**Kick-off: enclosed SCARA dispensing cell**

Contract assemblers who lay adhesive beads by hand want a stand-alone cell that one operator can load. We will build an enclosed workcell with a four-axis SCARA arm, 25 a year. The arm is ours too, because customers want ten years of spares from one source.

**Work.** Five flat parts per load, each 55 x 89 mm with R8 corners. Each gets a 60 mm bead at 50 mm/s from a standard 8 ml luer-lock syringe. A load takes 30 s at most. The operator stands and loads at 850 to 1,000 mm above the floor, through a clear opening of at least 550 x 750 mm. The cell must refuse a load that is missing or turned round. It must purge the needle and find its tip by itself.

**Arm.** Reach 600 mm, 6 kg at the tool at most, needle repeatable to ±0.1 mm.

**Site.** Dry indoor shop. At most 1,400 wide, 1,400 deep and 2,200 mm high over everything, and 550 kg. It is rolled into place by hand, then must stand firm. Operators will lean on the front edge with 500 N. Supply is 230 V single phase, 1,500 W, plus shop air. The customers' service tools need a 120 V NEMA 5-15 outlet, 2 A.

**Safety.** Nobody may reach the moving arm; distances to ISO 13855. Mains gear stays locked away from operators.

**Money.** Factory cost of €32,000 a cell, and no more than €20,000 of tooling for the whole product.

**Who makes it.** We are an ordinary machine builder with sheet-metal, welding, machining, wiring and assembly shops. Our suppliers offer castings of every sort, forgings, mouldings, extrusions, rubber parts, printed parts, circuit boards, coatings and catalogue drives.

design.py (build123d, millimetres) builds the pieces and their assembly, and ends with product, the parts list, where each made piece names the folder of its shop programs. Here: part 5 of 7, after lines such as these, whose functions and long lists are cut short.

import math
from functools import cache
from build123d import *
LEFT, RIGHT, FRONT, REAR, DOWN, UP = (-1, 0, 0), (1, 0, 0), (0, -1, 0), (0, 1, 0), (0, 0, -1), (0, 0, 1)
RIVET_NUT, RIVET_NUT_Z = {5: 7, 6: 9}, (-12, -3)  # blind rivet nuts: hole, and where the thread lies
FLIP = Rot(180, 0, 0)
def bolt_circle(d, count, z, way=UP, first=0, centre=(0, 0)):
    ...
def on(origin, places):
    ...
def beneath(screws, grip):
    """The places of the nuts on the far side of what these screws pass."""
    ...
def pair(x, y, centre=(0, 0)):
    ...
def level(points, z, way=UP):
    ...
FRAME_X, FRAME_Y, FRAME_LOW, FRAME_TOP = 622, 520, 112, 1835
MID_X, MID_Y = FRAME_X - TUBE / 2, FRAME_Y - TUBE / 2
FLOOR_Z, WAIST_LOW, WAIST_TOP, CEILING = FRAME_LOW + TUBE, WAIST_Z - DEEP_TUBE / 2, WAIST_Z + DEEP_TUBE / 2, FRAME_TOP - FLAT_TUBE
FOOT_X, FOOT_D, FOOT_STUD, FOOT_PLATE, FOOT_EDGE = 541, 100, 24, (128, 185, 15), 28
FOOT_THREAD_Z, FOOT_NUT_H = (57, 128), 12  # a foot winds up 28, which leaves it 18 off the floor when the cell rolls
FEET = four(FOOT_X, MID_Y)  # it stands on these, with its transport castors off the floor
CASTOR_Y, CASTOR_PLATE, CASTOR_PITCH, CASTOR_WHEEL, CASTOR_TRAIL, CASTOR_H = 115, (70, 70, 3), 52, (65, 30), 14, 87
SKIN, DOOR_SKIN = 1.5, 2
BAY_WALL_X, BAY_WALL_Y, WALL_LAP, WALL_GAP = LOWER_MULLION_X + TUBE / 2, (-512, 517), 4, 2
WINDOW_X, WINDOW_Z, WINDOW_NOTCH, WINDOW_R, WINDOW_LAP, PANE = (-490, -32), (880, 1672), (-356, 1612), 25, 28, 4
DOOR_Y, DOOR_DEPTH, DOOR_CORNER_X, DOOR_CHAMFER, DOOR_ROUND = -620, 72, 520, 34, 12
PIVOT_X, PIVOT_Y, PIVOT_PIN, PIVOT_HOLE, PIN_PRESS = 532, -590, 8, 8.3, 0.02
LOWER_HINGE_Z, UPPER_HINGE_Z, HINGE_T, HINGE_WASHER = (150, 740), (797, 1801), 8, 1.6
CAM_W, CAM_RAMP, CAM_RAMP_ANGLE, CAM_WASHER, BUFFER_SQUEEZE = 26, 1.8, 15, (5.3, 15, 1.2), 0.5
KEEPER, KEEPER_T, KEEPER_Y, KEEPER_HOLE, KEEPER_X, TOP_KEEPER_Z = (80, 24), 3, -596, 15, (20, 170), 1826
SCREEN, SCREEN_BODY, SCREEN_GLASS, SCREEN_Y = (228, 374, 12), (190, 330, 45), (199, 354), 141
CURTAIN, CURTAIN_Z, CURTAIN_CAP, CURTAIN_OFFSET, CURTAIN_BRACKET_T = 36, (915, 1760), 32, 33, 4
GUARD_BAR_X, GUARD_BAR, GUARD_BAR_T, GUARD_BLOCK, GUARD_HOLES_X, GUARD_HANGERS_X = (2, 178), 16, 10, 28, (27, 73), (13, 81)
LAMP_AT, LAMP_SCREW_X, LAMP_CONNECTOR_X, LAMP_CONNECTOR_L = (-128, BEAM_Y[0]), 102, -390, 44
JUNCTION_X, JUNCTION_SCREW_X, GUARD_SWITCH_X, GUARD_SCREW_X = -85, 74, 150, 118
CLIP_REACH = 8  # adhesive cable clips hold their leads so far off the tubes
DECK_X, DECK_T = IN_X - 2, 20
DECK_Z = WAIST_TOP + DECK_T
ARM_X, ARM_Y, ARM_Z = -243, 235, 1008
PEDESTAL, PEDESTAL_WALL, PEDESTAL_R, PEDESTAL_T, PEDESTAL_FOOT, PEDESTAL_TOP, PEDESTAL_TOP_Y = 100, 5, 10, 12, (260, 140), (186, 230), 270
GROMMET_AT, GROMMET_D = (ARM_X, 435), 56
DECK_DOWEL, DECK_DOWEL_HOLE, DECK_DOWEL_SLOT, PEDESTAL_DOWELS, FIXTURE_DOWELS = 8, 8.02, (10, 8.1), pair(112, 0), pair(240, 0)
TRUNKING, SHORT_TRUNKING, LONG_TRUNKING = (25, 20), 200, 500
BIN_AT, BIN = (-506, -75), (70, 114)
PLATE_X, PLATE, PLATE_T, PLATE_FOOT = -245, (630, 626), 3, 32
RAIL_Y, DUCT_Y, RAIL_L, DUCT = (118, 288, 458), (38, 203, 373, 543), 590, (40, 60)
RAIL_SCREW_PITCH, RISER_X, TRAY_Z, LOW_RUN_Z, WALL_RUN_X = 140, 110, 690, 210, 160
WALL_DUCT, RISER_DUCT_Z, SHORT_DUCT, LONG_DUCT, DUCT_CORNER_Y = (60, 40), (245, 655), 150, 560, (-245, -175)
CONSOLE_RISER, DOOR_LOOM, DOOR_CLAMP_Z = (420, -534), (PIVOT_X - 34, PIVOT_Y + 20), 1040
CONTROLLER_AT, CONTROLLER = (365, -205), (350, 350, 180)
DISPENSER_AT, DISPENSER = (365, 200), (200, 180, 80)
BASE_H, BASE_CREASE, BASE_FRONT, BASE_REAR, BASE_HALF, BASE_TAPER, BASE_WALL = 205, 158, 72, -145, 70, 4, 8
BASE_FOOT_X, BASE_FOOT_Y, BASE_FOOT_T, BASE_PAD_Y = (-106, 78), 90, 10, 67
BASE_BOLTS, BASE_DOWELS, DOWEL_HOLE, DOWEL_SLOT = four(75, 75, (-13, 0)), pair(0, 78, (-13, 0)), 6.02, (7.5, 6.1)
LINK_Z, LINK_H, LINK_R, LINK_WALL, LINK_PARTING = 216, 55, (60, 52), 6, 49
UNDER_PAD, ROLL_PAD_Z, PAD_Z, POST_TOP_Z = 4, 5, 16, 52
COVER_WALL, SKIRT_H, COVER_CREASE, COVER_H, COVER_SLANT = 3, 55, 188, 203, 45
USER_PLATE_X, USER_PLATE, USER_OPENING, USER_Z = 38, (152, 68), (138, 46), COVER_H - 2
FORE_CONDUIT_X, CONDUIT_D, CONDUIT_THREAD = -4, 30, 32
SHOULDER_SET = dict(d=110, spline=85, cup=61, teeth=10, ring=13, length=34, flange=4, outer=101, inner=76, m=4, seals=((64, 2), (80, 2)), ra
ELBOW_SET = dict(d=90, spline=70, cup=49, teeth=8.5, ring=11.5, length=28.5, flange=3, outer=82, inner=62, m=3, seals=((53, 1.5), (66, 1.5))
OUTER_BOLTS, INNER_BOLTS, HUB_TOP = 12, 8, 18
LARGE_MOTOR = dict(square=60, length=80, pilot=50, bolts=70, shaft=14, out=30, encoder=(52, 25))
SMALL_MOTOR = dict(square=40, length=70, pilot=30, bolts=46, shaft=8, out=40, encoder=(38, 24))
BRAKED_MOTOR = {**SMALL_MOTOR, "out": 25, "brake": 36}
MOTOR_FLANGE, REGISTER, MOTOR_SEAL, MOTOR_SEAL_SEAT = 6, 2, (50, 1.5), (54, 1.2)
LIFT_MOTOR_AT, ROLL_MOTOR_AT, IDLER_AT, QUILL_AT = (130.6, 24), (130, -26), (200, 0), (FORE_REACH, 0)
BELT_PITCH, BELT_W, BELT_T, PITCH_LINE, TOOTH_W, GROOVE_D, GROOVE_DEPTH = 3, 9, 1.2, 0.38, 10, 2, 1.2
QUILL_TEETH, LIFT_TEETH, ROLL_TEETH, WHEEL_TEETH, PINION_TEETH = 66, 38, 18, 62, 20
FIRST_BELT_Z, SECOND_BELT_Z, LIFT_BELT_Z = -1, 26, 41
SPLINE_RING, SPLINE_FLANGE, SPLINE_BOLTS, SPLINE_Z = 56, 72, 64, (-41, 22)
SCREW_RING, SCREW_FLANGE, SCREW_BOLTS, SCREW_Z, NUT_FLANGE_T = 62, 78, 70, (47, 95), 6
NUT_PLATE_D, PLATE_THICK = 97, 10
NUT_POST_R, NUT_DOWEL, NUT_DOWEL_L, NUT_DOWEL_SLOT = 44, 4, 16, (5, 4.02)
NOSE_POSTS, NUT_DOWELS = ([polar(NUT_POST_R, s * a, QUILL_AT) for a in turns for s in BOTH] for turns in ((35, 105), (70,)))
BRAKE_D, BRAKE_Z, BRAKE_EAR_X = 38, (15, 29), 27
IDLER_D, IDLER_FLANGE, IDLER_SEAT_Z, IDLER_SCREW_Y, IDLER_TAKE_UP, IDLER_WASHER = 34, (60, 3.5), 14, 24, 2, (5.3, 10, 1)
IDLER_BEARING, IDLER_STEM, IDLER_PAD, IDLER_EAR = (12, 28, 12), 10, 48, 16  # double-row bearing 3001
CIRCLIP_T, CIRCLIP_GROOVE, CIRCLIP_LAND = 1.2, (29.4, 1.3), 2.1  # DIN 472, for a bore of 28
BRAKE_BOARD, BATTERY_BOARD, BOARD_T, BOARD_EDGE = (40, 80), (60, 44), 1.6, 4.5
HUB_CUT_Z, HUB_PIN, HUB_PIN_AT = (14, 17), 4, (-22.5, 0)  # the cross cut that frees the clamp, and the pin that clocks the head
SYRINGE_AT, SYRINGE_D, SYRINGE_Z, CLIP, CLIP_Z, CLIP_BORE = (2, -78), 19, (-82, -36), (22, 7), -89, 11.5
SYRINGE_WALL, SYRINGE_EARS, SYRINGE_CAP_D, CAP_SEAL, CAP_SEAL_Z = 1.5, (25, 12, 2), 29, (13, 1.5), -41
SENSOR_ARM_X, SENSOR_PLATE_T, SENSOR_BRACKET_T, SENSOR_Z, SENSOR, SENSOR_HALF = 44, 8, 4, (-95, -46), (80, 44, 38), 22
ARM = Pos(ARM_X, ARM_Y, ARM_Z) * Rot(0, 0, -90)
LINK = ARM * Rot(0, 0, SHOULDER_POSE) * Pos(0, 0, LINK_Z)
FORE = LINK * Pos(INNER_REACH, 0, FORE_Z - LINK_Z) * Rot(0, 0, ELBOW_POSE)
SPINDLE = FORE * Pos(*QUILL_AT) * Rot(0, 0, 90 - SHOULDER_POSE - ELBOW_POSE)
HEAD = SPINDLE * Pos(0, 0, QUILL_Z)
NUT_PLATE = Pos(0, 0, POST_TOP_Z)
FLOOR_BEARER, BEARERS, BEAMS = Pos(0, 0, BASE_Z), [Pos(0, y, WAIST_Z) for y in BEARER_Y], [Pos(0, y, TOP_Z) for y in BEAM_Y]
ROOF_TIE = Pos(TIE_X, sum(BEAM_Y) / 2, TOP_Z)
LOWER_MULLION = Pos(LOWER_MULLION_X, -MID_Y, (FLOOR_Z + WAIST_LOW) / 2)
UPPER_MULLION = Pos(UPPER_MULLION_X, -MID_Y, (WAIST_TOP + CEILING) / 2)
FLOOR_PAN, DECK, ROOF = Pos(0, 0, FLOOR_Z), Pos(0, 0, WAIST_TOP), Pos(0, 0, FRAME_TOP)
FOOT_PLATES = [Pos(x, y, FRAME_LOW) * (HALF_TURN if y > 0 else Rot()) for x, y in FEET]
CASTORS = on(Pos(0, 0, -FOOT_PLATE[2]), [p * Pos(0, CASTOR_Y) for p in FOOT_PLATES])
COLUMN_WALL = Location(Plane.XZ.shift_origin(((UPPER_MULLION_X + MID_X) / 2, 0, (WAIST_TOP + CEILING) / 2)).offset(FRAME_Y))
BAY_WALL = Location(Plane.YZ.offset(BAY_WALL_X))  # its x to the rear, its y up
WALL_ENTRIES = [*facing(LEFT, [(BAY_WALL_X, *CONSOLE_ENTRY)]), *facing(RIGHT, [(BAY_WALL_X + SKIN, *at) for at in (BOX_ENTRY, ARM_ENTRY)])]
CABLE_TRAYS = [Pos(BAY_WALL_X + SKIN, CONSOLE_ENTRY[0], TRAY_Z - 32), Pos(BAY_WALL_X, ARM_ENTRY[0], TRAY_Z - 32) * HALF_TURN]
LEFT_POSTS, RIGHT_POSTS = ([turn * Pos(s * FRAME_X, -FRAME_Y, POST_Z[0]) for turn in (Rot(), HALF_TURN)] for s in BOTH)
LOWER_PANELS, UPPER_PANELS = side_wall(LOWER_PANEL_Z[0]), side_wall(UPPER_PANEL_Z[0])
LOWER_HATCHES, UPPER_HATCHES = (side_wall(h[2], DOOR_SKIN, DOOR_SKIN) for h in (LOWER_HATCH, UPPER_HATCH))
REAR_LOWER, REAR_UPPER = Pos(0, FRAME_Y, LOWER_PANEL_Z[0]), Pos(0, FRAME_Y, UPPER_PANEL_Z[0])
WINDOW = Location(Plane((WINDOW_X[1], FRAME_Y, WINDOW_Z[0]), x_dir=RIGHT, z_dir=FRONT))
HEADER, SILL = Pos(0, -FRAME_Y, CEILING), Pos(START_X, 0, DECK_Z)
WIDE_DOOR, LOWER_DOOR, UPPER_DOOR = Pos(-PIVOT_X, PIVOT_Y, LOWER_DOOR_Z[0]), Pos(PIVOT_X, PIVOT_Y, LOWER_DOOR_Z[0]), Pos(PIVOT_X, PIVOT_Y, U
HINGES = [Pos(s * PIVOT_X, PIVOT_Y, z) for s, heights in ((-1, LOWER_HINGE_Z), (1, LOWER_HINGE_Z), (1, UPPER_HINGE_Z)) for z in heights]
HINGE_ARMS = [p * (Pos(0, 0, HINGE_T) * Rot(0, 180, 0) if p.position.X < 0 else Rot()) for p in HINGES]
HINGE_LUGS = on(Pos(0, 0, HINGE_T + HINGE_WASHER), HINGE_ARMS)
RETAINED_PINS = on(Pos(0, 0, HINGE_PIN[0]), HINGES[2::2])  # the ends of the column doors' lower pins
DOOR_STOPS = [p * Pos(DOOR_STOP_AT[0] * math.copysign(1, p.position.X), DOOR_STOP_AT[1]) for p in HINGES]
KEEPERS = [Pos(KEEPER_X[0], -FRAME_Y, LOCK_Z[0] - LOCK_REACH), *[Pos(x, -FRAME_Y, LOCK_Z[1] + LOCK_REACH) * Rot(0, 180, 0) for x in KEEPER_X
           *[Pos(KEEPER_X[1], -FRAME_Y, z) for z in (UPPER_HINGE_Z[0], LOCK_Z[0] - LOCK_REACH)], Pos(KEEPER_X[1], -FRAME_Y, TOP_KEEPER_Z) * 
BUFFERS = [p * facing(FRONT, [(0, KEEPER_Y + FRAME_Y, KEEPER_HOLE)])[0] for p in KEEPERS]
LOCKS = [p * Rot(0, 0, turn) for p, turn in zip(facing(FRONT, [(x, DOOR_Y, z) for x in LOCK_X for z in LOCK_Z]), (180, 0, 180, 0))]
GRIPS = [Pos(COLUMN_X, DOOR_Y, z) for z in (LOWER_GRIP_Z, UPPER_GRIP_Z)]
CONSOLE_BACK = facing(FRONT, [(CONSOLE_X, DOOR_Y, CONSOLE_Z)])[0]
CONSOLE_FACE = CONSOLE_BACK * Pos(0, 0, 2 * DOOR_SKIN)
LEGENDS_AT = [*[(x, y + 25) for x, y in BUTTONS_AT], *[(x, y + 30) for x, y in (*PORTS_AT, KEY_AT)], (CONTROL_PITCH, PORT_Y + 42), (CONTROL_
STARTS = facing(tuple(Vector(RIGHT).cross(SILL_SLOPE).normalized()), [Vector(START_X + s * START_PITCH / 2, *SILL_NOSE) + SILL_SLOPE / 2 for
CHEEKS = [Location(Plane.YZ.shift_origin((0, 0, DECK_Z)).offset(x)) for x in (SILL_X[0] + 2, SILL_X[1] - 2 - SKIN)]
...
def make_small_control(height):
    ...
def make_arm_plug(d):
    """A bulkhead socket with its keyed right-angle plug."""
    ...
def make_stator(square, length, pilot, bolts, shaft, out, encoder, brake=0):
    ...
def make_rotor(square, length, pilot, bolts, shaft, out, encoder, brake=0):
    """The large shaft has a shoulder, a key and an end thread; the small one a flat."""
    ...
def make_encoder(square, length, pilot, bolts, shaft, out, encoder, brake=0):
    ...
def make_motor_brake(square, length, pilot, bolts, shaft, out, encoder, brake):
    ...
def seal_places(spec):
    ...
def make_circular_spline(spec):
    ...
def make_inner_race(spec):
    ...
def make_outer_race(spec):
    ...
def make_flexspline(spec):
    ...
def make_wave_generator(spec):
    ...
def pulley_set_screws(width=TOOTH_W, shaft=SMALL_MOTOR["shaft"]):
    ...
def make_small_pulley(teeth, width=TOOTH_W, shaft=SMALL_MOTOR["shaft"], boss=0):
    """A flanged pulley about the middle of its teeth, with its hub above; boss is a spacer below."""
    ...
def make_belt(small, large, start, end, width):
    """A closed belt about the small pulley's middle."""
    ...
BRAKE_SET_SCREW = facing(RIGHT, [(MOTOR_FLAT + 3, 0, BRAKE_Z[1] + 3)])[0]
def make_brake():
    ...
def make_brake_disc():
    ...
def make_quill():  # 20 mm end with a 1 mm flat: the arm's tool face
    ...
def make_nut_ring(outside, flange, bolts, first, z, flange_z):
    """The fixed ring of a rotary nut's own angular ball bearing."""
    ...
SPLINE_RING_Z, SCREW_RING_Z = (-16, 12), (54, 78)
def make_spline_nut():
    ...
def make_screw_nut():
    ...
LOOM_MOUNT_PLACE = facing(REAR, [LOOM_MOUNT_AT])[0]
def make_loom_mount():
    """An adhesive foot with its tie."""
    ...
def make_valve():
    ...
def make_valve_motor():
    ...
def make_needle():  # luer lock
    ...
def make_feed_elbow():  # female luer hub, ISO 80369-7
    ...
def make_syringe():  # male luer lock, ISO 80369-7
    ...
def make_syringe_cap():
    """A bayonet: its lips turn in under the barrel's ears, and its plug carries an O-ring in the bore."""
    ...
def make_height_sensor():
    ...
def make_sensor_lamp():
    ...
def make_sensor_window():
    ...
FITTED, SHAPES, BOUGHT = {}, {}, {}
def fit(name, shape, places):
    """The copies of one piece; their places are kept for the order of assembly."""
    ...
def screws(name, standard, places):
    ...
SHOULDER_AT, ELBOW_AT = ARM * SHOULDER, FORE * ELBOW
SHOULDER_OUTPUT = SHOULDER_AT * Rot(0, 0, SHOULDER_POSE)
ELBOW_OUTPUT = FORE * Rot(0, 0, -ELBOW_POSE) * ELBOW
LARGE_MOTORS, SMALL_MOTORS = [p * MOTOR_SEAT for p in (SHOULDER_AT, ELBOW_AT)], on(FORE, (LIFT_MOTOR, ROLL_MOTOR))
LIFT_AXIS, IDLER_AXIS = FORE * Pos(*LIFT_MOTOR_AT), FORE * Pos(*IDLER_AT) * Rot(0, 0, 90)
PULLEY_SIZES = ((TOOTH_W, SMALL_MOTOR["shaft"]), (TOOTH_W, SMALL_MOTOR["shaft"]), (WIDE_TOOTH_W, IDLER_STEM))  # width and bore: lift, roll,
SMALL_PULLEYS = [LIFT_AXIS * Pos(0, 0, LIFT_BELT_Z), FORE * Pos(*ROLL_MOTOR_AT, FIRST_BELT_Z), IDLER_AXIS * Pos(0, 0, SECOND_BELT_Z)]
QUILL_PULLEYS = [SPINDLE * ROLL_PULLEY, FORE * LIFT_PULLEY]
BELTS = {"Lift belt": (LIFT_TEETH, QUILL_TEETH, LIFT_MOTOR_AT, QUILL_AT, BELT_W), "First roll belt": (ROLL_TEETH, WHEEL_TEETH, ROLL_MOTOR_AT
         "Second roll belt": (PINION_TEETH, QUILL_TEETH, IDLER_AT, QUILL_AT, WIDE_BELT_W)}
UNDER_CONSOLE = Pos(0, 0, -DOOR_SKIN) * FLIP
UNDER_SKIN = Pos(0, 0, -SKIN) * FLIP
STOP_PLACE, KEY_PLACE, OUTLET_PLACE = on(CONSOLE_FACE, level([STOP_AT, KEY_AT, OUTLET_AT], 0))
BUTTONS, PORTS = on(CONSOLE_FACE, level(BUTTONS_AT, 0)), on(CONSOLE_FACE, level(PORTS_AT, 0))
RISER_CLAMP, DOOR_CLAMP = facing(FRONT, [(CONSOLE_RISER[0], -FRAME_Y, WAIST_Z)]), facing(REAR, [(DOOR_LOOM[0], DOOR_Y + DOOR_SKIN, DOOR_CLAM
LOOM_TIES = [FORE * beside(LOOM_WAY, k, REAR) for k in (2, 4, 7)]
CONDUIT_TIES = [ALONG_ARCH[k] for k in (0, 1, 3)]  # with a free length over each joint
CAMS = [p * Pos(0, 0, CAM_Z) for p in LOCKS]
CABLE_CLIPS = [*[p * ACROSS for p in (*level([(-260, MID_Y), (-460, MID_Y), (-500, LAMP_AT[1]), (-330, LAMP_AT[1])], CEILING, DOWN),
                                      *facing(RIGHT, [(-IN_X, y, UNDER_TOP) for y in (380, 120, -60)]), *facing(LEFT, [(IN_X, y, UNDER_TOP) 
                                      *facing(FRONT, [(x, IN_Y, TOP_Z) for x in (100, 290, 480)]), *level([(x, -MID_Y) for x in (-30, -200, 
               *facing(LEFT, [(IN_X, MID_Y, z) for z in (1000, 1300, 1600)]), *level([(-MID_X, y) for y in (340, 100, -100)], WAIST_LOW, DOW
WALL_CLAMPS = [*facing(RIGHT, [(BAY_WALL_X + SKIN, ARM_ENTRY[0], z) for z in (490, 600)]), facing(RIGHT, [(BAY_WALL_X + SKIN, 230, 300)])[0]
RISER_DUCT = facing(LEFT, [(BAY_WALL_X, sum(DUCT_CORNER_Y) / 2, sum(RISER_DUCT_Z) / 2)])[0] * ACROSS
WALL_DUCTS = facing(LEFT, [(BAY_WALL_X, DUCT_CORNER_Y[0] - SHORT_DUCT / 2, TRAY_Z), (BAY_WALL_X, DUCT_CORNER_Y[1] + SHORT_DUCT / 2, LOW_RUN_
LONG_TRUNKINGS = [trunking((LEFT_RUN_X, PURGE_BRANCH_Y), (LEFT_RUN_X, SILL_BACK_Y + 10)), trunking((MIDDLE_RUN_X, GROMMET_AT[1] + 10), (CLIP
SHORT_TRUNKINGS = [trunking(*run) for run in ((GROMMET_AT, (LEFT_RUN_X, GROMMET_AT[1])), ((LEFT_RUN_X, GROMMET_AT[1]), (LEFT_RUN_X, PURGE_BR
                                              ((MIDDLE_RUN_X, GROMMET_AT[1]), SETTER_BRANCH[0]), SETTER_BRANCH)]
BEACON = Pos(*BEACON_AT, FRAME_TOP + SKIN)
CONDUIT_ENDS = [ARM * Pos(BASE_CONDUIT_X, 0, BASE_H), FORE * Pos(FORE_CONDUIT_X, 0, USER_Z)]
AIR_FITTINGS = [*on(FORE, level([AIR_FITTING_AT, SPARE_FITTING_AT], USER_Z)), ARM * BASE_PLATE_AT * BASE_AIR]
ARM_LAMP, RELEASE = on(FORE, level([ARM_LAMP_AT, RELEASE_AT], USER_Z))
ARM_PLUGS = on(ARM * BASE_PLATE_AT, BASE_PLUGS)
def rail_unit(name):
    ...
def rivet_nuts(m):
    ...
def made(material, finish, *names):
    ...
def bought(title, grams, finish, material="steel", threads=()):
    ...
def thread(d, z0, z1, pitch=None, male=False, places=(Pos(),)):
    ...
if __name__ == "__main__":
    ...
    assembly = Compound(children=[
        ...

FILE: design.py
        *fit("Floor bearer", make_floor_bearer(), [FLOOR_BEARER]),  # Floor bearer
        *fit("Front bearer", make_front_bearer(), BEARERS[:1]),  # Front bearer
        *fit("Rear bearer", make_rear_bearer(), BEARERS[1:]),  # Rear bearer
        *fit("Lamp beam", make_lamp_beam(), BEAMS[:1]),  # Lamp beam
        *fit("Roof beam", make_roof_beam(), BEAMS[1:]),  # Roof beam
        *fit("Roof tie", make_roof_tie(), [ROOF_TIE]),  # Roof tie
        *fit("Lower mullion", make_lower_mullion(), [LOWER_MULLION]),  # Lower mullion
        *fit("Upper mullion", make_upper_mullion(), [UPPER_MULLION]),  # Upper mullion
        *fit("Foot plate", make_foot_plate(), FOOT_PLATES),  # Foot plate
        *fit("Floor pan", make_floor_pan(), [FLOOR_PAN]),  # Floor pan
        *fit("Floor nut", make_clinch_nut(5), FLOOR_NUTS),  # Floor nut
        *fit("Large rivet nut", make_rivet_nut(6), rivet_nuts(6)),  # Large rivet nut
        *fit("Small rivet nut", make_rivet_nut(5), rivet_nuts(5)),  # Small rivet nut
        *fit("Column wall", make_column_wall(), [COLUMN_WALL]),  # Column wall
        *fit("Bay wall", make_bay_wall(), [BAY_WALL]),  # Bay wall
        *fit("Cable tray", make_cable_tray(), CABLE_TRAYS),  # Cable tray
        *fit("Wall grommet", make_grommet(5), WALL_ENTRIES),  # Wall grommet
        *fit("Riser duct", slotted_duct(RISER_DUCT_Z[1] - RISER_DUCT_Z[0], *WALL_DUCT), [RISER_DUCT]),  # Riser duct
        *fit("Short duct", slotted_duct(SHORT_DUCT, *WALL_DUCT), WALL_DUCTS[:2]),  # Short duct
        *fit("Long duct", slotted_duct(LONG_DUCT, *WALL_DUCT), WALL_DUCTS[2:]),  # Long duct
        *fit("Wall cable clamp", make_cable_clamp(44, 12, WALL_RUN_X - BAY_WALL_X - SKIN), WALL_CLAMPS),  # Wall cable clamp
        *fit("Cable clip", make_cable_clamp(12, 7.5, CLIP_REACH), CABLE_CLIPS),  # Cable clip
        *fit("Hinge arm", make_hinge_arm(), HINGE_ARMS),  # Hinge arm
        *fit("Keeper", make_keeper(), KEEPERS),  # Keeper
        *fit("Hinge pin", make_hinge_pin(), HINGES),  # Hinge pin
        *fit("Door stop pin", make_pin(PIVOT_PIN, 18), DOOR_STOPS),  # Door stop pin
        *fit("Hinge washer", make_ring(8.4, 16, 0, HINGE_WASHER), on(Pos(0, 0, HINGE_T), HINGES)),  # Hinge washer
        *fit("Pin washer", make_ring(*CAM_WASHER[:2], 0, CAM_WASHER[2]), RETAINED_PINS),  # Pin washer
        *screws("Pin screw", "ISO7380 M5x8", on(Pos(0, 0, CAM_WASHER[2]), RETAINED_PINS)),  # Pin screw
        *fit("Keeper nut", make_clinch_nut(6), beneath(BUFFERS, KEEPER_T)),  # Keeper nut
        *fit("Door buffer", make_buffer(BUFFER_SQUEEZE), BUFFERS[:3] + BUFFERS[4:5]),  # Door buffer
        *fit("Door magnet", make_buffer(), BUFFERS[3::2]),  # Door magnet
        *fit("Foot", make_foot(), level(FEET, 0)),  # Foot
        *fit("Foot nut", make_nut(FOOT_STUD, 36, FOOT_NUT_H), level(FEET, FRAME_LOW - FOOT_PLATE[2], DOWN)),  # Foot nut
        *fit("Castor", make_castor(), CASTORS),  # Castor
        *fit("Castor wheel", make_castor_wheel(), CASTORS),  # Castor wheel
        *screws("Castor screw", "ISO4762 M6x14", CASTOR_SCREWS),  # Castor screw
        *fit("Left post", make_left_post(), LEFT_POSTS),  # Left post
        *fit("Right post", make_right_post(), RIGHT_POSTS),  # Right post
        *screws("Post screw", "ISO7380 M6x12", POST_SCREWS),  # Post screw
        *fit("Lower side panel", make_lower_side_panel(), LOWER_PANELS),  # Lower side panel
        *fit("Upper side panel", make_upper_side_panel(), UPPER_PANELS),  # Upper side panel
        *screws("Panel screw", "ISO7380 M6x12", LOWER_SIDE_SCREWS + UPPER_SIDE_SCREWS),  # Panel screw
        *fit("Lower hatch", make_lower_hatch(), LOWER_HATCHES),  # Lower hatch
        *fit("Upper hatch", make_upper_hatch(), UPPER_HATCHES),  # Upper hatch
        *fit("Hatch nut", make_clinch_nut(4), beneath(LOWER_HATCH_SCREWS + UPPER_HATCH_SCREWS, SKIN + DOOR_SKIN)),  # Hatch nut
        *screws("Hatch screw", "ISO7380 M4x6", LOWER_HATCH_SCREWS + UPPER_HATCH_SCREWS),  # Hatch screw
        *fit("Rear lower panel", make_rear_lower_panel(), [REAR_LOWER]),  # Rear lower panel
        *fit("Rear upper panel", make_rear_upper_panel(), [REAR_UPPER]),  # Rear upper panel
        *screws("Rear screw", "ISO7380 M6x12", REAR_LOWER_SCREWS + REAR_UPPER_SCREWS),  # Rear screw
        *fit("Window", make_window(), [WINDOW]),  # Window
        *fit("Window frame", make_window_frame(), [WINDOW * Pos(0, 0, PANE)]),  # Window frame
        *fit("Window nut", make_clinch_nut(4), beneath(WINDOW_SCREWS, SKIN + PANE + DOOR_SKIN)),  # Window nut
        *fit("Guard magnet", make_guard_magnet(), [GUARD_MAGNET]),  # Guard magnet
        *screws("Guard magnet screw", "ISO7380 M4x6", GUARD_MAGNET_SCREWS),  # Guard magnet screw
        *screws("Window screw", "ISO7380 M4x10", WINDOW_SCREWS),  # Window screw
        *fit("Roof", make_roof(), [ROOF]),  # Roof
        *screws("Roof screw", "ISO7380 M6x12", ROOF_SCREWS),  # Roof screw
        *fit("Header", make_header(), [HEADER]),  # Header
        *screws("Header screw", "ISO7380 M6x12", HEADER_SCREWS),  # Header screw
        *fit("Sill", make_sill(), [SILL]),  # Sill
        *fit("Sill cheek", make_sill_cheek(), CHEEKS),  # Sill cheek
        *screws("Sill screw", "ISO7380 M5x12", SILL_SCREWS),  # Sill screw
        *fit("Start button", make_start_button(), STARTS),  # Start button
        *fit("Large ring nut", make_nut(30, 36, 6), [p * UNDER_SKIN for p in (*STARTS, BEACON)]),  # Large ring nut
        *fit("Wide door", make_wide_door(), [WIDE_DOOR]),  # Wide door
        *fit("Lower door", make_lower_door(), [LOWER_DOOR]),  # Lower door
        *fit("Upper door", make_upper_door(), [UPPER_DOOR]),  # Upper door
        *fit("Hinge lug", make_hinge_lug(), HINGE_LUGS),  # Hinge lug
        *fit("Lock body", make_lock_body(), LOCKS),  # Lock body
        *fit("Lock barrel", make_lock_barrel(), LOCKS),  # Lock barrel
        *fit("Lock cam", make_lock_cam(), CAMS),  # Lock cam
        *fit("Cam washer", make_ring(*CAM_WASHER[:2], 0, CAM_WASHER[2]), beneath(CAMS, KEEPER_T)),  # Cam washer
        *fit("Cam screw", make_hex_screw(5, 10, 8, 3.5), beneath(CAMS, KEEPER_T + CAM_WASHER[2])),  # Cam screw
        *fit("Ring nut", make_nut(22, 27, 5), [p * UNDER_CONSOLE for p in LOCKS[:2] + PORTS + LOCKS[2:]]),  # Ring nut
        *fit("Grip", make_grip(), GRIPS),  # Grip
        *screws("Grip screw", "TAPPING 3.5x9.5", GRIP_SCREWS),  # Grip screw
        *fit("Console frame", make_console_frame(), [CONSOLE_BACK]),  # Console frame
        *fit("Console plate", make_console_plate(), [CONSOLE_FACE]),  # Console plate
        *fit("Console nut", make_clinch_nut(4), beneath(CONSOLE_SCREWS, 3 * DOOR_SKIN)),  # Console nut
        *screws("Console screw", "ISO7380 M4x8", CONSOLE_SCREWS),  # Console screw
        *fit("Panel PC", make_panel_pc(), [CONSOLE_FACE * Pos(0, SCREEN_Y)]),  # Panel PC
        *fit("Screen glass", make_screen_glass(), [CONSOLE_FACE * Pos(0, SCREEN_Y)]),  # Screen glass
        *screws("Screen screw", "ISO7380 M4x8", SCREEN_SCREWS),  # Screen screw
        *fit("Stop disc", make_stop_disc(), [STOP_PLACE]),  # Stop disc
        *fit("Emergency stop", make_stop_button(), [STOP_PLACE * Pos(0, 0, 2)]),  # Emergency stop
        *fit("Push button", make_push_button(), BUTTONS),  # Push button
        *fit("Key switch", make_key_switch(), [KEY_PLACE]),  # Key switch
        *fit("Contact block", make_contact_block(), [p * UNDER_CONSOLE for p in (STOP_PLACE, *BUTTONS, KEY_PLACE)]),  # Contact block
        *fit("Service port", make_port(), PORTS),  # Service port
        *fit("Port cap", make_port_cap(), [PORTS[1] * Pos(0, 0, 7)]),  # Port cap
        *fit("Hanging cap", make_hanging_cap(), PORTS[:1]),  # Hanging cap
        *fit("Door cable clamp", make_cable_clamp(18, 18, DOOR_LOOM[1] - DOOR_Y - DOOR_SKIN), DOOR_CLAMP),  # Door cable clamp
        *fit("Frame cable clamp", make_cable_clamp(70, 7, -CONSOLE_RISER[1] - FRAME_Y), RISER_CLAMP),  # Frame cable clamp
        *fit("Outlet", make_outlet(), [OUTLET_PLACE]),  # Outlet
        *fit("Outlet nut", make_clinch_nut(3), beneath(OUTLET_SCREWS, 2 + DOOR_SKIN)),  # Outlet nut
        *screws("Outlet screw", "ISO7380 M3x6", OUTLET_SCREWS),  # Outlet screw
        *fit("Legend plate", make_legend_plate(), on(CONSOLE_FACE, level(LEGENDS_AT, 0))),  # Legend plate
        *fit("Light curtain", make_curtain(), CURTAINS),  # Light curtain
        *fit("Curtain cap", make_curtain_cap(), [p * Pos(0, CURTAIN / 2) * end for p in CURTAINS for end in (FLIP, Pos(0, 0, CURTAIN_Z[1] - CURTAIN_Z[0]))]),  # Curtain cap
        *fit("Curtain bracket", make_curtain_bracket(), CURTAIN_BRACKETS),  # Curtain bracket
        *screws("Curtain screw", "ISO7380 M4x10", CURTAIN_SCREWS),  # Curtain screw
        *screws("Bracket fixing screw", "ISO4762 M5x16", CURTAIN_FIX_SCREWS),  # Bracket fixing screw
        *fit("Guard bar", make_guard_bar(), [GUARD]),  # Guard bar
        *screws("Guard screw", "ISO4762 M5x20", GUARD_SCREWS),  # Guard screw
        *screws("Guard hanger screw", "ISO7380 M4x20", GUARD_HANGERS),  # Guard hanger screw
        *fit("Header nut", make_clinch_nut(4), beneath(GUARD_HANGERS, GUARD_BAR + SKIN)),  # Header nut
        *fit("Lamp holder", make_lamp_holder(), [Pos(*LAMP_AT, CEILING)]),  # Lamp holder
        *fit("Lamp tube", make_lamp_tube(), [Pos(*LAMP_AT, CEILING)]),  # Lamp tube
        *fit("Lamp clip", make_lamp_clip(), [Pos(*LAMP_AT, CEILING)]),  # Lamp clip
        *fit("Lamp connector", make_lamp_connector(), level([(LAMP_CONNECTOR_X, MID_Y)], CEILING, DOWN)),  # Lamp connector
        *fit("Junction box", make_junction_box(), [Pos(JUNCTION_X, MID_Y, CEILING)]),  # Junction box
        *fit("Guard switch", make_guard_switch(), [Pos(GUARD_SWITCH_X, MID_Y, CEILING)]),  # Guard switch
        *screws("Ceiling screw", "ISO4762 M5x16", CEILING_SCREWS),  # Ceiling screw
        *fit("Beacon light", make_beacon_light(), [BEACON]),  # Beacon light
        *fit("Beacon sounder", make_beacon_sounder(), [BEACON]),  # Beacon sounder
        *fit("Electrical plate", make_electrical_plate(), [PANEL]),  # Electrical plate
        *fit("Earth stud", make_earth_stud(), EARTH_STUDS),  # Earth stud
        *screws("Plate screw", "ISO4762 M5x14", PANEL_TOP_SCREWS),  # Plate screw
        *screws("Plate foot screw", "ISO4762 M5x8", PANEL_FOOT_SCREWS),  # Plate foot screw
        *fit("Rail", make_rail(), [PANEL * Pos(0, y) for y in RAIL_Y]),  # Rail

        *fit("Duct", make_duct(), [PANEL * Pos(0, y) for y in DUCT_Y]),  # Duct
        *fit("Rail nut", make_clinch_nut(4), beneath(RAIL_SCREWS, 1 + PLATE_T) + beneath(DUCT_SCREWS, 2 + PLATE_T)),  # Rail nut
        *screws("Rail screw", "ISO7380 M4x8", RAIL_SCREWS + DUCT_SCREWS),  # Rail screw
        *rail_unit("Main breaker"),  # Main breaker
        *rail_unit("Control breaker"),  # Control breaker
        *rail_unit("Mains filter"),  # Mains filter
        *rail_unit("Contactor"),  # Contactor
        *rail_unit("Power supply"),  # Power supply
        *rail_unit("PLC"),  # PLC
        *rail_unit("Safety relay"),  # Safety relay
        *rail_unit("Network switch"),  # Network switch
        *rail_unit("Terminal strip"),  # Terminal strip
        *rail_unit("Earth terminals"),  # Earth terminals
        *rail_unit("Outlet transformer"),  # Outlet transformer
        *rail_unit("Outlet RCD"),  # Outlet RCD
        *fit("Robot controller", make_floor_unit(CONTROLLER, 140), [CONTROLLER_PLACE]),  # Robot controller
        *fit("Dispense controller", make_floor_unit(DISPENSER, 60), [DISPENSER_PLACE]),  # Dispense controller
        *screws("Controller screw", "ISO4762 M5x8", BOX_SCREWS),  # Controller screw
        *fit("Fan", make_fan(), [FAN]),  # Fan
        *fit("Regulator", make_regulator(), [REGULATOR]),  # Regulator
        *screws("Accessory screw", "ISO7380 M4x10", FAN_SCREWS + REGULATOR_SCREWS),  # Accessory screw
        *fit("Isolator", make_isolator(), [ISOLATOR]),  # Isolator
        *fit("Isolator body", make_contact_block(), [ISOLATOR * UNDER_SKIN]),  # Isolator body
        *fit("Mains gland", make_gland(20, 10.2, 24), [GLAND]),  # Mains gland
        *fit("Gland nut", make_nut(20, 24, 5), [GLAND * UNDER_SKIN, ARM_PLUGS[1] * UNDER_CONSOLE]),  # Gland nut
        *fit("Deck", make_deck(), [DECK]),  # Deck
        *screws("Deck screw", "ISO4762 M6x25", DECK_SCREWS),  # Deck screw
        *fit("Grommet", make_grommet(DECK_T), [Pos(*GROMMET_AT, DECK_Z)]),  # Grommet
        *fit("Long trunking", make_trunking(LONG_TRUNKING), LONG_TRUNKINGS),  # Long trunking
        *fit("Short trunking", make_trunking(SHORT_TRUNKING), SHORT_TRUNKINGS),  # Short trunking
        *fit("Pedestal dowel", make_pin(DECK_DOWEL, 24), DECK_DOWELS[:2]),  # Pedestal dowel
        *fit("Fixture dowel", make_pin(DECK_DOWEL, 60), DECK_DOWELS[2:]),  # Fixture dowel
        *fit("Pedestal foot", make_pedestal_foot(), [PEDESTAL_AT]),  # Pedestal foot
        *fit("Pedestal column", make_pedestal_column(), [PEDESTAL_AT * Pos(0, 0, (ARM_Z - DECK_Z) / 2)]),  # Pedestal column
        *fit("Pedestal top", make_pedestal_top(), [PEDESTAL_HEAD]),  # Pedestal top
        *screws("Pedestal screw", "ISO4762 M10x30", PEDESTAL_SCREWS),  # Pedestal screw
        *fit("Fixture post", make_fixture_post(), [Pos(p.position.X, p.position.Y, DECK_Z) for p in FIXTURE_SCREWS]),  # Fixture post
        *fit("Fixture plate", make_fixture_plate(), [FIXTURE_PLATE]),  # Fixture plate
        *screws("Fixture screw", "ISO4762 M6x55", FIXTURE_SCREWS),  # Fixture screw
        *fit("Nest", make_nest(), [NEST_PLACE]),  # Nest
        *screws("Nest screw", "ISO4762 M5x16", NEST_SCREWS),  # Nest screw
        *fit("Nest pin", make_nest_pin(), NEST_PINS),  # Nest pin
        *fit("Pallet", make_pallet(), [PALLET_PLACE]),  # Pallet
        *fit("Part switch", make_part_switch(), PART_SWITCHES),  # Part switch
        *screws("Switch screw", "ISO4762 M3x16", SWITCH_SCREWS),  # Switch screw
        *fit("Setter post", make_setter_post(), [Pos(p.position.X, p.position.Y, DECK_Z) for p in SETTER_SCREWS]),  # Setter post
        *fit("Setter stand", make_setter_stand(), [SETTER_STAND]),  # Setter stand
        *screws("Setter screw", "ISO4762 M6x90", SETTER_SCREWS),  # Setter screw
        *fit("Setter shelf", make_setter_shelf(), [SETTER_SHELF]),  # Setter shelf
        *screws("Shelf screw", "ISO7380 M4x12", SHELF_SCREWS),  # Shelf screw
        *fit("Needle setter", make_needle_setter(), [NEEDLE_SETTER]),  # Needle setter
        *fit("Setter plug nut", make_ring(5, 8, 0, SETTER_NUT_L), [NEEDLE_SETTER * SETTER_PLUG]),  # Setter plug nut
        *fit("Purge stand", make_purge_stand(), [PURGE_STAND]),  # Purge stand
        *fit("Light barrier", make_light_barrier(), [BARRIER]),  # Light barrier
        *screws("Sensor fixing screw", "ISO7380 M3x10", NEEDLE_SETTER_SCREWS + BARRIER_SCREWS),  # Sensor fixing screw
        *fit("Purge bin", make_purge_bin(), [PURGE_BIN]),  # Purge bin
        *fit("Purge cup", make_purge_cup(), [PURGE_BIN * Pos(0, 0, BIN[1])]),  # Purge cup
        *screws("Stand screw", "ISO4762 M5x12", STAND_SCREWS),  # Stand screw
        *fit("Base", make_base(), [ARM]),  # Base
        *fit("Base dowel", make_pin(6, 20), on(ARM, level(BASE_DOWELS, -PEDESTAL_T))),  # Base dowel
        *fit("Base washer", make_ring(8.4, 16, 0, 1.6), on(ARM, level(BASE_BOLTS, BASE_FOOT_T))),  # Base washer
        *screws("Base bolt", "ISO4762 M8x20", on(ARM, FOOT_BOLTS)),  # Base bolt
        *screws("Stop bolt", "ISO4762 M8x12", [*on(ARM, BASE_STOPS), *on(LINK, LINK_LUG + LINK_STOPS), *on(FORE, FORE_LUG)]),  # Stop bolt
        *fit("Base plate", make_base_plate(), [ARM * BASE_PLATE_AT]),  # Base plate
        *screws("Base plate screw", "ISO7380 M4x10", on(ARM, BASE_PLATE_SCREWS)),  # Base plate screw
        *fit("Arm plug", make_arm_plug(PLUG_THREADS[0]), ARM_PLUGS[:1]),  # Arm plug
        *fit("Signal plug", make_arm_plug(PLUG_THREADS[1]), ARM_PLUGS[1:]),  # Signal plug
        *fit("Plug nut", make_nut(25, 30, 5), [ARM_PLUGS[0] * UNDER_CONSOLE]),  # Plug nut
        *fit("Board standoff", make_ring(3, 4.2, 0, 10), [ARM * p * Pos(0, 0, -BOARD_T - 10) for p in BATTERY_SCREWS]),  # Board standoff
        *fit("Battery board", make_battery_board(), [ARM * BATTERY_PLACE]),  # Battery board
        *screws("Board screw", "ISO7380 M3x6", [*on(ARM, BATTERY_SCREWS), *on(FORE, BRAKE_BOARD_SCREWS)]),  # Board screw
        *fit("Conduit fitting", make_gland(CONDUIT_THREAD, 25, 30), CONDUIT_ENDS),  # Conduit fitting
        *fit("Conduit nut", make_nut(CONDUIT_THREAD, 38, 6), [CONDUIT_ENDS[1] * UNDER_CONSOLE]),  # Conduit nut
        *fit("Air fitting", make_gland(12, 4.2, 12), AIR_FITTINGS),  # Air fitting
        *fit("Inlet fitting", make_gland(12, 6.2, 12), [AIR_INLET]),  # Inlet fitting
        *fit("Small nut", make_nut(12, 15, 4), [*[p * UNDER_CONSOLE for p in (ARM_LAMP, RELEASE, *AIR_FITTINGS)], AIR_INLET * UNDER_SKIN]),  # Small nut
        *fit("Motor flange", make_motor_flange(), [ARM * Pos(0, 0, BASE_H)]),  # Motor flange
        *screws("Flange screw", "ISO4762 M4x14", on(ARM, FLANGE_SCREWS)),  # Flange screw
        *fit("Large stator", make_stator(**LARGE_MOTOR), LARGE_MOTORS),  # Large stator
        *fit("Large rotor", make_rotor(**LARGE_MOTOR), LARGE_MOTORS),  # Large rotor
        *fit("Large encoder", make_encoder(**LARGE_MOTOR), LARGE_MOTORS),  # Large encoder
        *fit("Motor seal", make_o_ring(*MOTOR_SEAL), [p * Pos(0, 0, MOTOR_SEAL_SEAT[1] - MOTOR_SEAL[1] / 2) for p in LARGE_MOTORS]),  # Motor seal
        *screws("Large motor screw", "ISO4762 M4x12", on(SHOULDER_AT, LARGE_MOTOR_SCREWS) + on(ELBOW_AT, LARGE_MOTOR_SCREWS)),  # Large motor screw
        *fit("Generator washer", make_ring(5.5, 18, 0, 2), [p * Pos(0, 0, HUB_TOP + 0.3) for p in (SHOULDER_AT, ELBOW_AT)]),  # Generator washer
        *screws("Generator screw", "ISO4762 M5x12", [p * Pos(0, 0, HUB_TOP + 2.3) for p in (SHOULDER_AT, ELBOW_AT)]),  # Generator screw
        *fit("Shoulder circular spline", make_circular_spline(SHOULDER_SET), [SHOULDER_AT]),  # Shoulder circular spline
        *fit("Shoulder inner race", make_inner_race(SHOULDER_SET), [SHOULDER_AT]),  # Shoulder inner race
        *fit("Shoulder outer race", make_outer_race(SHOULDER_SET), [SHOULDER_OUTPUT]),  # Shoulder outer race
        *fit("Shoulder flexspline", make_flexspline(SHOULDER_SET), [SHOULDER_OUTPUT]),  # Shoulder flexspline
        *fit("Shoulder wave generator", make_wave_generator(SHOULDER_SET), [SHOULDER_AT]),  # Shoulder wave generator
        *fit("Shoulder spline seal", make_o_ring(*SHOULDER_SET["seals"][0]), [SHOULDER_AT * seal_places(SHOULDER_SET)[0]]),  # Shoulder spline seal
        *fit("Shoulder flange seal", make_o_ring(*SHOULDER_SET["seals"][1]), [SHOULDER_AT * seal_places(SHOULDER_SET)[1]]),  # Shoulder flange seal
        *screws("Shoulder spline screw", "ISO4762 M4x16", on(SHOULDER_AT, SHOULDER_SPLINE_SCREWS)),  # Shoulder spline screw
        *screws("Shoulder screw", "ISO4762 M4x35", on(LINK, SHOULDER_SCREWS)),  # Shoulder screw
        *fit("Inner link", make_inner_link(), [LINK]),  # Inner link
        *fit("Link cap", make_link_cap(), [LINK * Pos(0, 0, LINK_H)]),  # Link cap
        *screws("Cap screw", "ISO7380 M3x8", on(LINK, CAP_SCREWS)),  # Cap screw
        *fit("Elbow circular spline", make_circular_spline(ELBOW_SET), [ELBOW_AT]),  # Elbow circular spline
        *fit("Elbow inner race", make_inner_race(ELBOW_SET), [ELBOW_AT]),  # Elbow inner race
        *fit("Elbow outer race", make_outer_race(ELBOW_SET), [ELBOW_OUTPUT]),  # Elbow outer race
        *fit("Elbow flexspline", make_flexspline(ELBOW_SET), [ELBOW_OUTPUT]),  # Elbow flexspline
        *fit("Elbow wave generator", make_wave_generator(ELBOW_SET), [ELBOW_AT]),  # Elbow wave generator
        *fit("Elbow spline seal", make_o_ring(*ELBOW_SET["seals"][0]), [ELBOW_AT * seal_places(ELBOW_SET)[0]]),  # Elbow spline seal
        *fit("Elbow flange seal", make_o_ring(*ELBOW_SET["seals"][1]), [ELBOW_AT * seal_places(ELBOW_SET)[1]]),  # Elbow flange seal
        *screws("Elbow spline screw", "ISO4762 M3x14", on(ELBOW_AT, ELBOW_SPLINE_SCREWS)),  # Elbow spline screw
        *screws("Elbow screw", "ISO4762 M3x30", on(LINK, ELBOW_SCREWS)),  # Elbow screw
        *fit("Forearm", make_forearm(), [FORE]),  # Forearm
        *fit("Small stator", make_stator(**SMALL_MOTOR), SMALL_MOTORS[:1]),  # Small stator
        *fit("Small rotor", make_rotor(**SMALL_MOTOR), SMALL_MOTORS[:1]),  # Small rotor
        *fit("Small encoder", make_encoder(**SMALL_MOTOR), SMALL_MOTORS[:1]),  # Small encoder
        *fit("Roll stator", make_stator(**BRAKED_MOTOR), SMALL_MOTORS[1:]),  # Roll stator
        *fit("Roll rotor", make_rotor(**BRAKED_MOTOR), SMALL_MOTORS[1:]),  # Roll rotor
        *fit("Roll brake", make_motor_brake(**BRAKED_MOTOR), SMALL_MOTORS[1:]),  # Roll brake
        *fit("Roll encoder", make_encoder(**BRAKED_MOTOR), SMALL_MOTORS[1:]),  # Roll encoder
        *screws("Small motor screw", "ISO4762 M4x12", [p * s for p in SMALL_MOTORS for s in SMALL_MOTOR_SCREWS]),  # Small motor screw
        *fit("Lift plate", make_lift_plate(), [SMALL_MOTORS[0] * FLIP]),  # Lift plate
        *fit("Roll plate", make_roll_plate(), [SMALL_MOTORS[1] * FLIP]),  # Roll plate
        *screws("Lift plate screw", "ISO4762 M4x20", on(FORE, LIFT_PLATE_SCREWS)),  # Lift plate screw
        *screws("Roll plate screw", "ISO4762 M4x14", on(FORE, ROLL_PLATE_SCREWS)),  # Roll plate screw
        *fit("Lift pulley", make_small_pulley(LIFT_TEETH), SMALL_PULLEYS[:1]),  # Lift pulley
        *fit("Roll pulley", make_small_pulley(ROLL_TEETH), SMALL_PULLEYS[1:2]),  # Roll pulley
        *fit("Pulley spacer", make_pulley_spacer(), [SMALL_PULLEYS[1] * Pos(0, 0, PULLEY_HUB_TOP)]),  # Pulley spacer
        *fit("Idler pulley", make_small_pulley(PINION_TEETH, *PULLEY_SIZES[2], boss=1), SMALL_PULLEYS[2:]),  # Idler pulley
        *screws("Pulley set screw", "ISO4026 M4x4", [p * s for p, size in zip(SMALL_PULLEYS, PULLEY_SIZES) for s in pulley_set_screws(*size)]),  # Pulley set screw
        *fit("Brake", make_brake(), [LIFT_AXIS]),  # Brake
        *fit("Brake disc", make_brake_disc(), [LIFT_AXIS]),  # Brake disc
        *screws("Brake set screw", "ISO4026 M3x3", [LIFT_AXIS * BRAKE_SET_SCREW]),  # Brake set screw
        *fit("Brake spacer", make_brake_spacer(), on(LIFT_AXIS, level(pair(BRAKE_EAR_X, 0), BRAKE_Z[1]))),  # Brake spacer
        *screws("Brake screw", "ISO4762 M3x35", on(FORE, BRAKE_SCREWS)),  # Brake screw
        *fit("Idler housing", make_idler_housing(), [FORE * Pos(*IDLER_AT)]),  # Idler housing
        *fit("Idler washer", make_ring(*IDLER_WASHER[:2], 0, IDLER_WASHER[2]), on(FORE, level(IDLER_EARS, IDLER_TOP))),  # Idler washer
        *screws("Idler screw", "ISO4762 M5x12", on(FORE, IDLER_SCREWS)),  # Idler screw
        *fit("Bearing outer ring", make_ring(17.1, IDLER_BEARING[1], UNDER_PAD, BEARING_TOP), [IDLER_AXIS]),  # Bearing outer ring
        *fit("Bearing inner ring", make_ring(IDLER_BEARING[0], 17, UNDER_PAD, BEARING_TOP), [IDLER_AXIS]),  # Bearing inner ring
        *fit("Idler circlip", make_circlip(), [IDLER_AXIS * Pos(0, 0, UNDER_PAD - CIRCLIP_T)]),  # Idler circlip
        *fit("Idler wheel", make_idler_wheel(), [IDLER_AXIS]),  # Idler wheel
        *fit("Lift belt", make_belt(*BELTS["Lift belt"]), SMALL_PULLEYS[:1]),  # Lift belt
        *fit("First roll belt", make_belt(*BELTS["First roll belt"]), SMALL_PULLEYS[1:2]),  # First roll belt
        *fit("Second roll belt", make_belt(*BELTS["Second roll belt"]), [FORE * Pos(*IDLER_AT, SECOND_BELT_Z)]),  # Second roll belt
        *fit("Spline nut ring", make_nut_ring(SPLINE_RING, SPLINE_FLANGE, SPLINE_BOLTS, 30, SPLINE_RING_Z, UNDER_PAD - NUT_FLANGE_T), [FORE * Pos(*QUILL_AT)]),  # Spline nut ring
        *fit("Spline nut", make_spline_nut(), [SPINDLE]),  # Spline nut
        *screws("Spline ring screw", "ISO4762 M4x14", on(FORE, SPLINE_SCREWS)),  # Spline ring screw
        *fit("Screw nut ring", make_nut_ring(SCREW_RING, SCREW_FLANGE, SCREW_BOLTS, 0, SCREW_RING_Z, POST_TOP_Z + PLATE_THICK), [FORE * Pos(*QUILL_AT)]),  # Screw nut ring
        *fit("Screw nut", make_screw_nut(), [FORE * Pos(*QUILL_AT)]),  # Screw nut
        *screws("Screw ring screw", "ISO4762 M4x14", on(FORE, SCREW_NUT_SCREWS)),  # Screw ring screw
        *fit("Nut plate", make_nut_plate(), [FORE * NUT_PLATE]),  # Nut plate
        *fit("Nut plate dowel", make_pin(NUT_DOWEL, NUT_DOWEL_L), on(FORE, level(NUT_DOWELS, POST_TOP_Z - NUT_DOWEL_L / 2))),  # Nut plate dowel
        *screws("Nut plate screw", "ISO7380 M4x20", on(FORE, NUT_PLATE_SCREWS)),  # Nut plate screw
        *fit("Quill pulley", make_quill_pulley(), QUILL_PULLEYS),  # Quill pulley
        *screws("Quill pulley screw", "ISO4762 M3x14", [p * s for p in QUILL_PULLEYS for s in PULLEY_SCREWS]),  # Quill pulley screw
        *fit("Stop sleeve", make_stop_sleeve(), [FORE * Pos(*QUILL_AT, SCREW_Z[1])]),  # Stop sleeve
        *screws("Sleeve set screw", "ISO4026 M3x4", [FORE * Pos(*QUILL_AT, SCREW_Z[1]) * SLEEVE_SET_SCREW]),  # Sleeve set screw
        *fit("Quill", make_quill(), [HEAD]),  # Quill
        *fit("Collar", make_collar(), on(HEAD, COLLARS)),  # Collar
        *screws("Collar screw", "ISO4762 M4x12", [HEAD * p * COLLAR_SCREW for p in COLLARS]),  # Collar screw
        *fit("Harness post", make_harness_post(), [FORE]),  # Harness post
        *screws("Harness foot screw", "ISO4762 M5x50", on(FORE, HARNESS_FOOT_SCREWS)),  # Harness foot screw
        *screws("Harness top screw", "ISO7380 M5x12", on(FORE, HARNESS_TOP_SCREWS)),  # Harness top screw
        *fit("Brake board", make_brake_board(), [FORE * BRAKE_BOARD_PLACE]),  # Brake board
        *fit("Belt cover", make_belt_cover(), [FORE]),  # Belt cover
        *screws("Belt cover screw", "ISO4762 M3x14", on(FORE, BELT_COVER_SCREWS)),  # Belt cover screw
        *fit("Forearm cover", make_forearm_cover(), [FORE * Rot(0, 0, -COVER_SLANT)]),  # Forearm cover
        *screws("Cover screw", "ISO4762 M4x12", on(FORE, COVER_SCREWS)),  # Cover screw
        *fit("User plate", make_user_plate(), [FORE * USER_PLATE_AT]),  # User plate
        *fit("User plate nut", make_clinch_nut(3), on(FORE, beneath(USER_SCREWS, COVER_H - USER_Z + DOOR_SKIN))),  # User plate nut
        *screws("User plate screw", "ISO7380 M3x6", on(FORE, USER_SCREWS)),  # User plate screw
        *fit("Arm lamp", make_small_control(9), [ARM_LAMP]),  # Arm lamp
        *fit("Release button", make_small_control(10), [RELEASE]),  # Release button
        *fit("Loom mount", make_loom_mount(), [FORE * LOOM_MOUNT_PLACE]),  # Loom mount
        *fit("Cable tie", make_cable_tie(), LOOM_TIES),  # Cable tie
        *fit("Conduit tie", make_conduit_tie(), CONDUIT_TIES),  # Conduit tie
        *fit("Tool hub", make_tool_hub(), [HEAD]),  # Tool hub
        *fit("Hub tie", make_hub_tie(), [HEAD]),  # Hub tie
        *screws("Hub clamp screw", "ISO4762 M4x14", [HEAD * HUB_CLAMP_SCREW]),  # Hub clamp screw
        *screws("Hub set screw", "ISO4026 M5x10", [HEAD * HUB_SET_SCREW]),  # Hub set screw
        *fit("Head plate", make_head_plate(), [HEAD]),  # Head plate
        *fit("Hub dowel", make_pin(HUB_PIN, 12), [HEAD * Pos(*HUB_PIN_AT, -8)]),  # Hub dowel
        *screws("Hub screw", "ISO4762 M4x16", on(HEAD, HUB_SCREWS)),  # Hub screw
        *fit("Valve bracket", make_valve_bracket(), [HEAD * VALVE_FACE]),  # Valve bracket
        *screws("Valve bracket screw", "ISO4762 M5x20", on(HEAD, BRACKET_SCREWS)),  # Valve bracket screw
        *fit("Valve", make_valve(), [HEAD]),  # Valve
        *fit("Valve motor", make_valve_motor(), [HEAD]),  # Valve motor
        *fit("Needle", make_needle(), [HEAD * Pos(0, NEEDLE_Y)]),  # Needle
        *fit("Feed elbow", make_feed_elbow(), [HEAD]),  # Feed elbow
        *screws("Valve screw", "ISO4762 M4x35", on(HEAD, VALVE_SCREWS)),  # Valve screw
        *fit("Syringe clip", make_syringe_clip(), [HEAD]),  # Syringe clip
        *screws("Clip screw", "ISO4762 M3x30", on(HEAD, CLIP_SCREWS)),  # Clip screw
        *fit("Syringe", make_syringe(), [HEAD * Pos(*SYRINGE_AT)]),  # Syringe
        *fit("Syringe cap", make_syringe_cap(), [HEAD * Pos(*SYRINGE_AT)]),  # Syringe cap
        *fit("Cap seal", make_o_ring(*CAP_SEAL), [HEAD * Pos(*SYRINGE_AT, CAP_SEAL_Z)]),  # Cap seal
        *fit("Sensor arm", make_sensor_arm(), [HEAD]),  # Sensor arm
        *screws("Sensor arm screw", "ISO7380 M4x20", on(HEAD, SENSOR_ARM_SCREWS)),  # Sensor arm screw
        *fit("Sensor block", make_sensor_block(), [HEAD]),  # Sensor block
        *screws("Sensor block screw", "ISO4762 M4x14", on(HEAD, SLIDE_SCREWS)),  # Sensor block screw
        *fit("Sensor bracket", make_sensor_bracket(), [HEAD]),  # Sensor bracket
        *screws("Sensor bracket screw", "ISO4762 M4x10", on(HEAD, SENSOR_BRACKET_SCREWS)),  # Sensor bracket screw
        *fit("Height sensor", make_height_sensor(), [HEAD * SENSOR_AT]),  # Height sensor

        *fit("Sensor lamp", make_sensor_lamp(), [HEAD * SENSOR_AT * Pos(x, -SENSOR[1] / 2) for x in (-13, 10)]),  # Sensor lamp
        *fit("Sensor window", make_sensor_window(), [HEAD * SENSOR_AT * Pos(-17, 0, -SENSOR[2])]),  # Sensor window
        *screws("Sensor screw", "ISO7380 M3x10", on(HEAD, SENSOR_SCREWS)),  # Sensor screw
    ])

    BLACK, BLUE, WHITE, SILVER = "#18191b paint", "#0a66d6 paint", "#d9dbe4 paint", "aluminium"
    DARK, GREY, CHROME = "black plastic", "light grey plastic", "chrome"
    LARGE = "AC servo motor 200 W 0.64 N m, 60 mm square, with shaft oil seal and 17-bit absolute encoder"  # the seal keeps the reducer's grease out of the motor
    SMALL = "AC servo motor 100 W 0.32 N m, 40 mm square, long shaft, with 17-bit absolute encoder"
    BRAKED = "AC servo motor 100 W 0.32 N m, 40 mm square, with spring-applied brake 24 V 6 W and 17-bit absolute encoder"
    IDLER_BEARING_NAME = "double-row angular contact ball bearing 3001-2RS, 12 x 28 x 12"
    ADAPTER_NAME = "bayonet syringe air adapter with O-ring, 7 bar"
    BALL_SCREW = "ball screw 20 x 20 with spline grooves, hollow, with rotary nut and its bearing"
    SPLINE = "rotary ball spline nut 20 with its bearing"
    VALVE_NAME = "auger dispensing valve 24 V 3 W with feed elbow and needle"
    SENSOR_NAME, SETTER_NAME = "laser height sensor 24 V 2 W", "optical needle setter 24 V with M8 plug"
    CURTAIN_NAME = "safety light curtain bar, type 4, 14 mm resolution, 910 field without blind ends, 15 ms, 24 V 3 W"
    PC_NAME, LAMP_NAME, BEACON_NAME = "panel PC 16 inch 24 V 30 W", "bar lamp with LEDs 24 V 4 W", "signal beacon with LEDs and sounder 24 V 2 W"
    CASTOR_NAME = "swivel plate castor, polyurethane wheel 65 x 30, 150 kg"
    LOCK_NAME, BRAKE_NAME = "quarter-turn lock M22 with its own stops", "spring-applied brake 24 V 6 W 0.5 N m"

    def reducer(joint, size, spec, grams):
        name = f"strain wave reducer size {size}, {spec['ratio']}:1, with crossed-roller bearing"
        inner = thread(spec["m"], 0, -spec["teeth"], places=bolt_circle(spec["inner"], INNER_BOLTS, 0, DOWN, 22.5))
        outer = thread(spec["m"], -spec["flange"], spec["ring"] - spec["length"], places=bolt_circle(spec["outer"], OUTER_BOLTS, spec["length"]))
        parts = zip(("circular spline", "inner race", "outer race", "flexspline", "wave generator"), grams, (inner, (), outer, (), ()))
        seals = zip(("spline seal", "flange seal"), spec["seals"])
        return {**{f"{joint} {part}": bought(name, g, "steel", threads=t) for part, g, t in parts},
                **{f"{joint} {part}": {"bought": "ORING {}x{}".format(*seal), "material": "rubber NBR"} for part, seal in seals}}

    def pulley(teeth, grams, belt=BELT_W, size=PULLEY_SIZES[0]):
        return bought(f"timing pulley GT3 3MGT, {teeth} teeth, {belt} wide, bore {size[1]}", grams, SILVER, "aluminium", thread(4, 0.5, -3.5, places=pulley_set_screws(*size)))

    def control(title, grams, finish, d=22, length=14, pitch=1.5):
        return bought(title, grams, finish, "plastic", thread(d, 0, -length, pitch, True))

    def ring_nut(d, height, grams, pitch=1.5):
        return bought(f"panel nut M{d}x{pitch}", grams, "nickel", "brass", thread(d, 0, height, pitch))

    def rivet_nut(m, grams):
        return bought(f"blind rivet nut M{m}, knurled, flush head", grams, "zinc steel", threads=thread(m, *RIVET_NUT_Z[::-1]))

    TUBES = ("Front base rail", "Rear base rail", "Front waist rail", "Rear waist rail", "Front top rail", "Rear top rail", "Upright", "Curtain upright", "Side base rail",
             "Side waist rail", "Side top rail", "Floor bearer", "Front bearer", "Rear bearer", "Lamp beam", "Roof beam", "Roof tie", "Lower mullion", "Upper mullion")
    PIECES = {
        **made("mild steel S235", BLACK, *TUBES, "Hinge arm", "Hinge lug", "Keeper", "Curtain bracket", "Pedestal foot", "Pedestal column", "Pedestal top"),
        "Foot plate": {**made("mild steel S235", BLACK, "Foot plate")["Foot plate"],
                       "threads": thread(FOOT_STUD, 0, -FOOT_PLATE[2]) + thread(6, 0, -FOOT_PLATE[2], places=on(Pos(0, CASTOR_Y), level(CASTOR_HOLES, 0)))},
        **made("steel DC01", BLACK, "Floor pan", "Column wall", "Bay wall", "Cable tray", "Lower side panel", "Upper side panel", "Lower hatch", "Upper hatch", "Rear lower panel", "Rear upper panel",
               "Window frame", "Roof", "Header", "Wide door", "Lower door", "Upper door", "Console plate"),
        **made("steel DC01", BLUE, "Left post", "Right post", "Console frame"),
        **made("steel DC01", "#8f949e paint", "Sill", "Sill cheek"),
        **made("steel DC01", "zinc steel", "Lock cam", "Base plate"),
        **made("steel DC01", WHITE, "Link cap", "User plate"),
        **made("galvanised steel DX51D", "zinc steel", "Electrical plate"),
        **made("PC", "clear", "Window"),
        **made("acrylic", "white plastic", "Legend plate"),
        **made("PA12", BLUE, "Grip"),
        **made("PA12", "#9a9da3 plastic", "Purge bin"),
        **made("PA12", WHITE, "Forearm cover"),
        **made("PA12", "#16307a paint", "Belt cover"),
        **made("aluminium A356", WHITE, "Base", "Inner link", "Forearm"),
        **made("aluminium 6061-T6", SILVER, "Deck", "Guard bar", "Fixture post", "Fixture plate", "Setter post", "Setter stand", "Setter shelf", "Motor flange", "Lift plate",
               "Roll plate", "Nut plate", "Brake spacer", "Pulley spacer", "Idler housing", "Quill pulley", "Tool hub", "Head plate", "Valve bracket", "Syringe clip", "Sensor arm", "Sensor block",
               "Harness post"),
        "Stop sleeve": {**made("aluminium 6061-T6", SILVER, "Stop sleeve")["Stop sleeve"], "threads": thread(3, 0, -4, places=[SLEEVE_SET_SCREW])},
        **made("aluminium 7075-T6", SILVER, "Idler wheel"),
        **made("aluminium 5052-H32", SILVER, "Purge stand", "Sensor bracket"),
        **made("stainless steel 303", "stainless steel", "Collar"),
        **made("acetal (POM)", "white plastic", "Nest"),
        **made("acetal (POM)", DARK, "Pallet"),
        **made("FR4", "green", "Battery board", "Brake board"),
        **BOUGHT,
        **{name: {**BOUGHT[name], "finish": "zinc steel"} for name in ("Panel screw", "Hatch screw", "Console screw", "Outlet screw", "Guard hanger screw")},
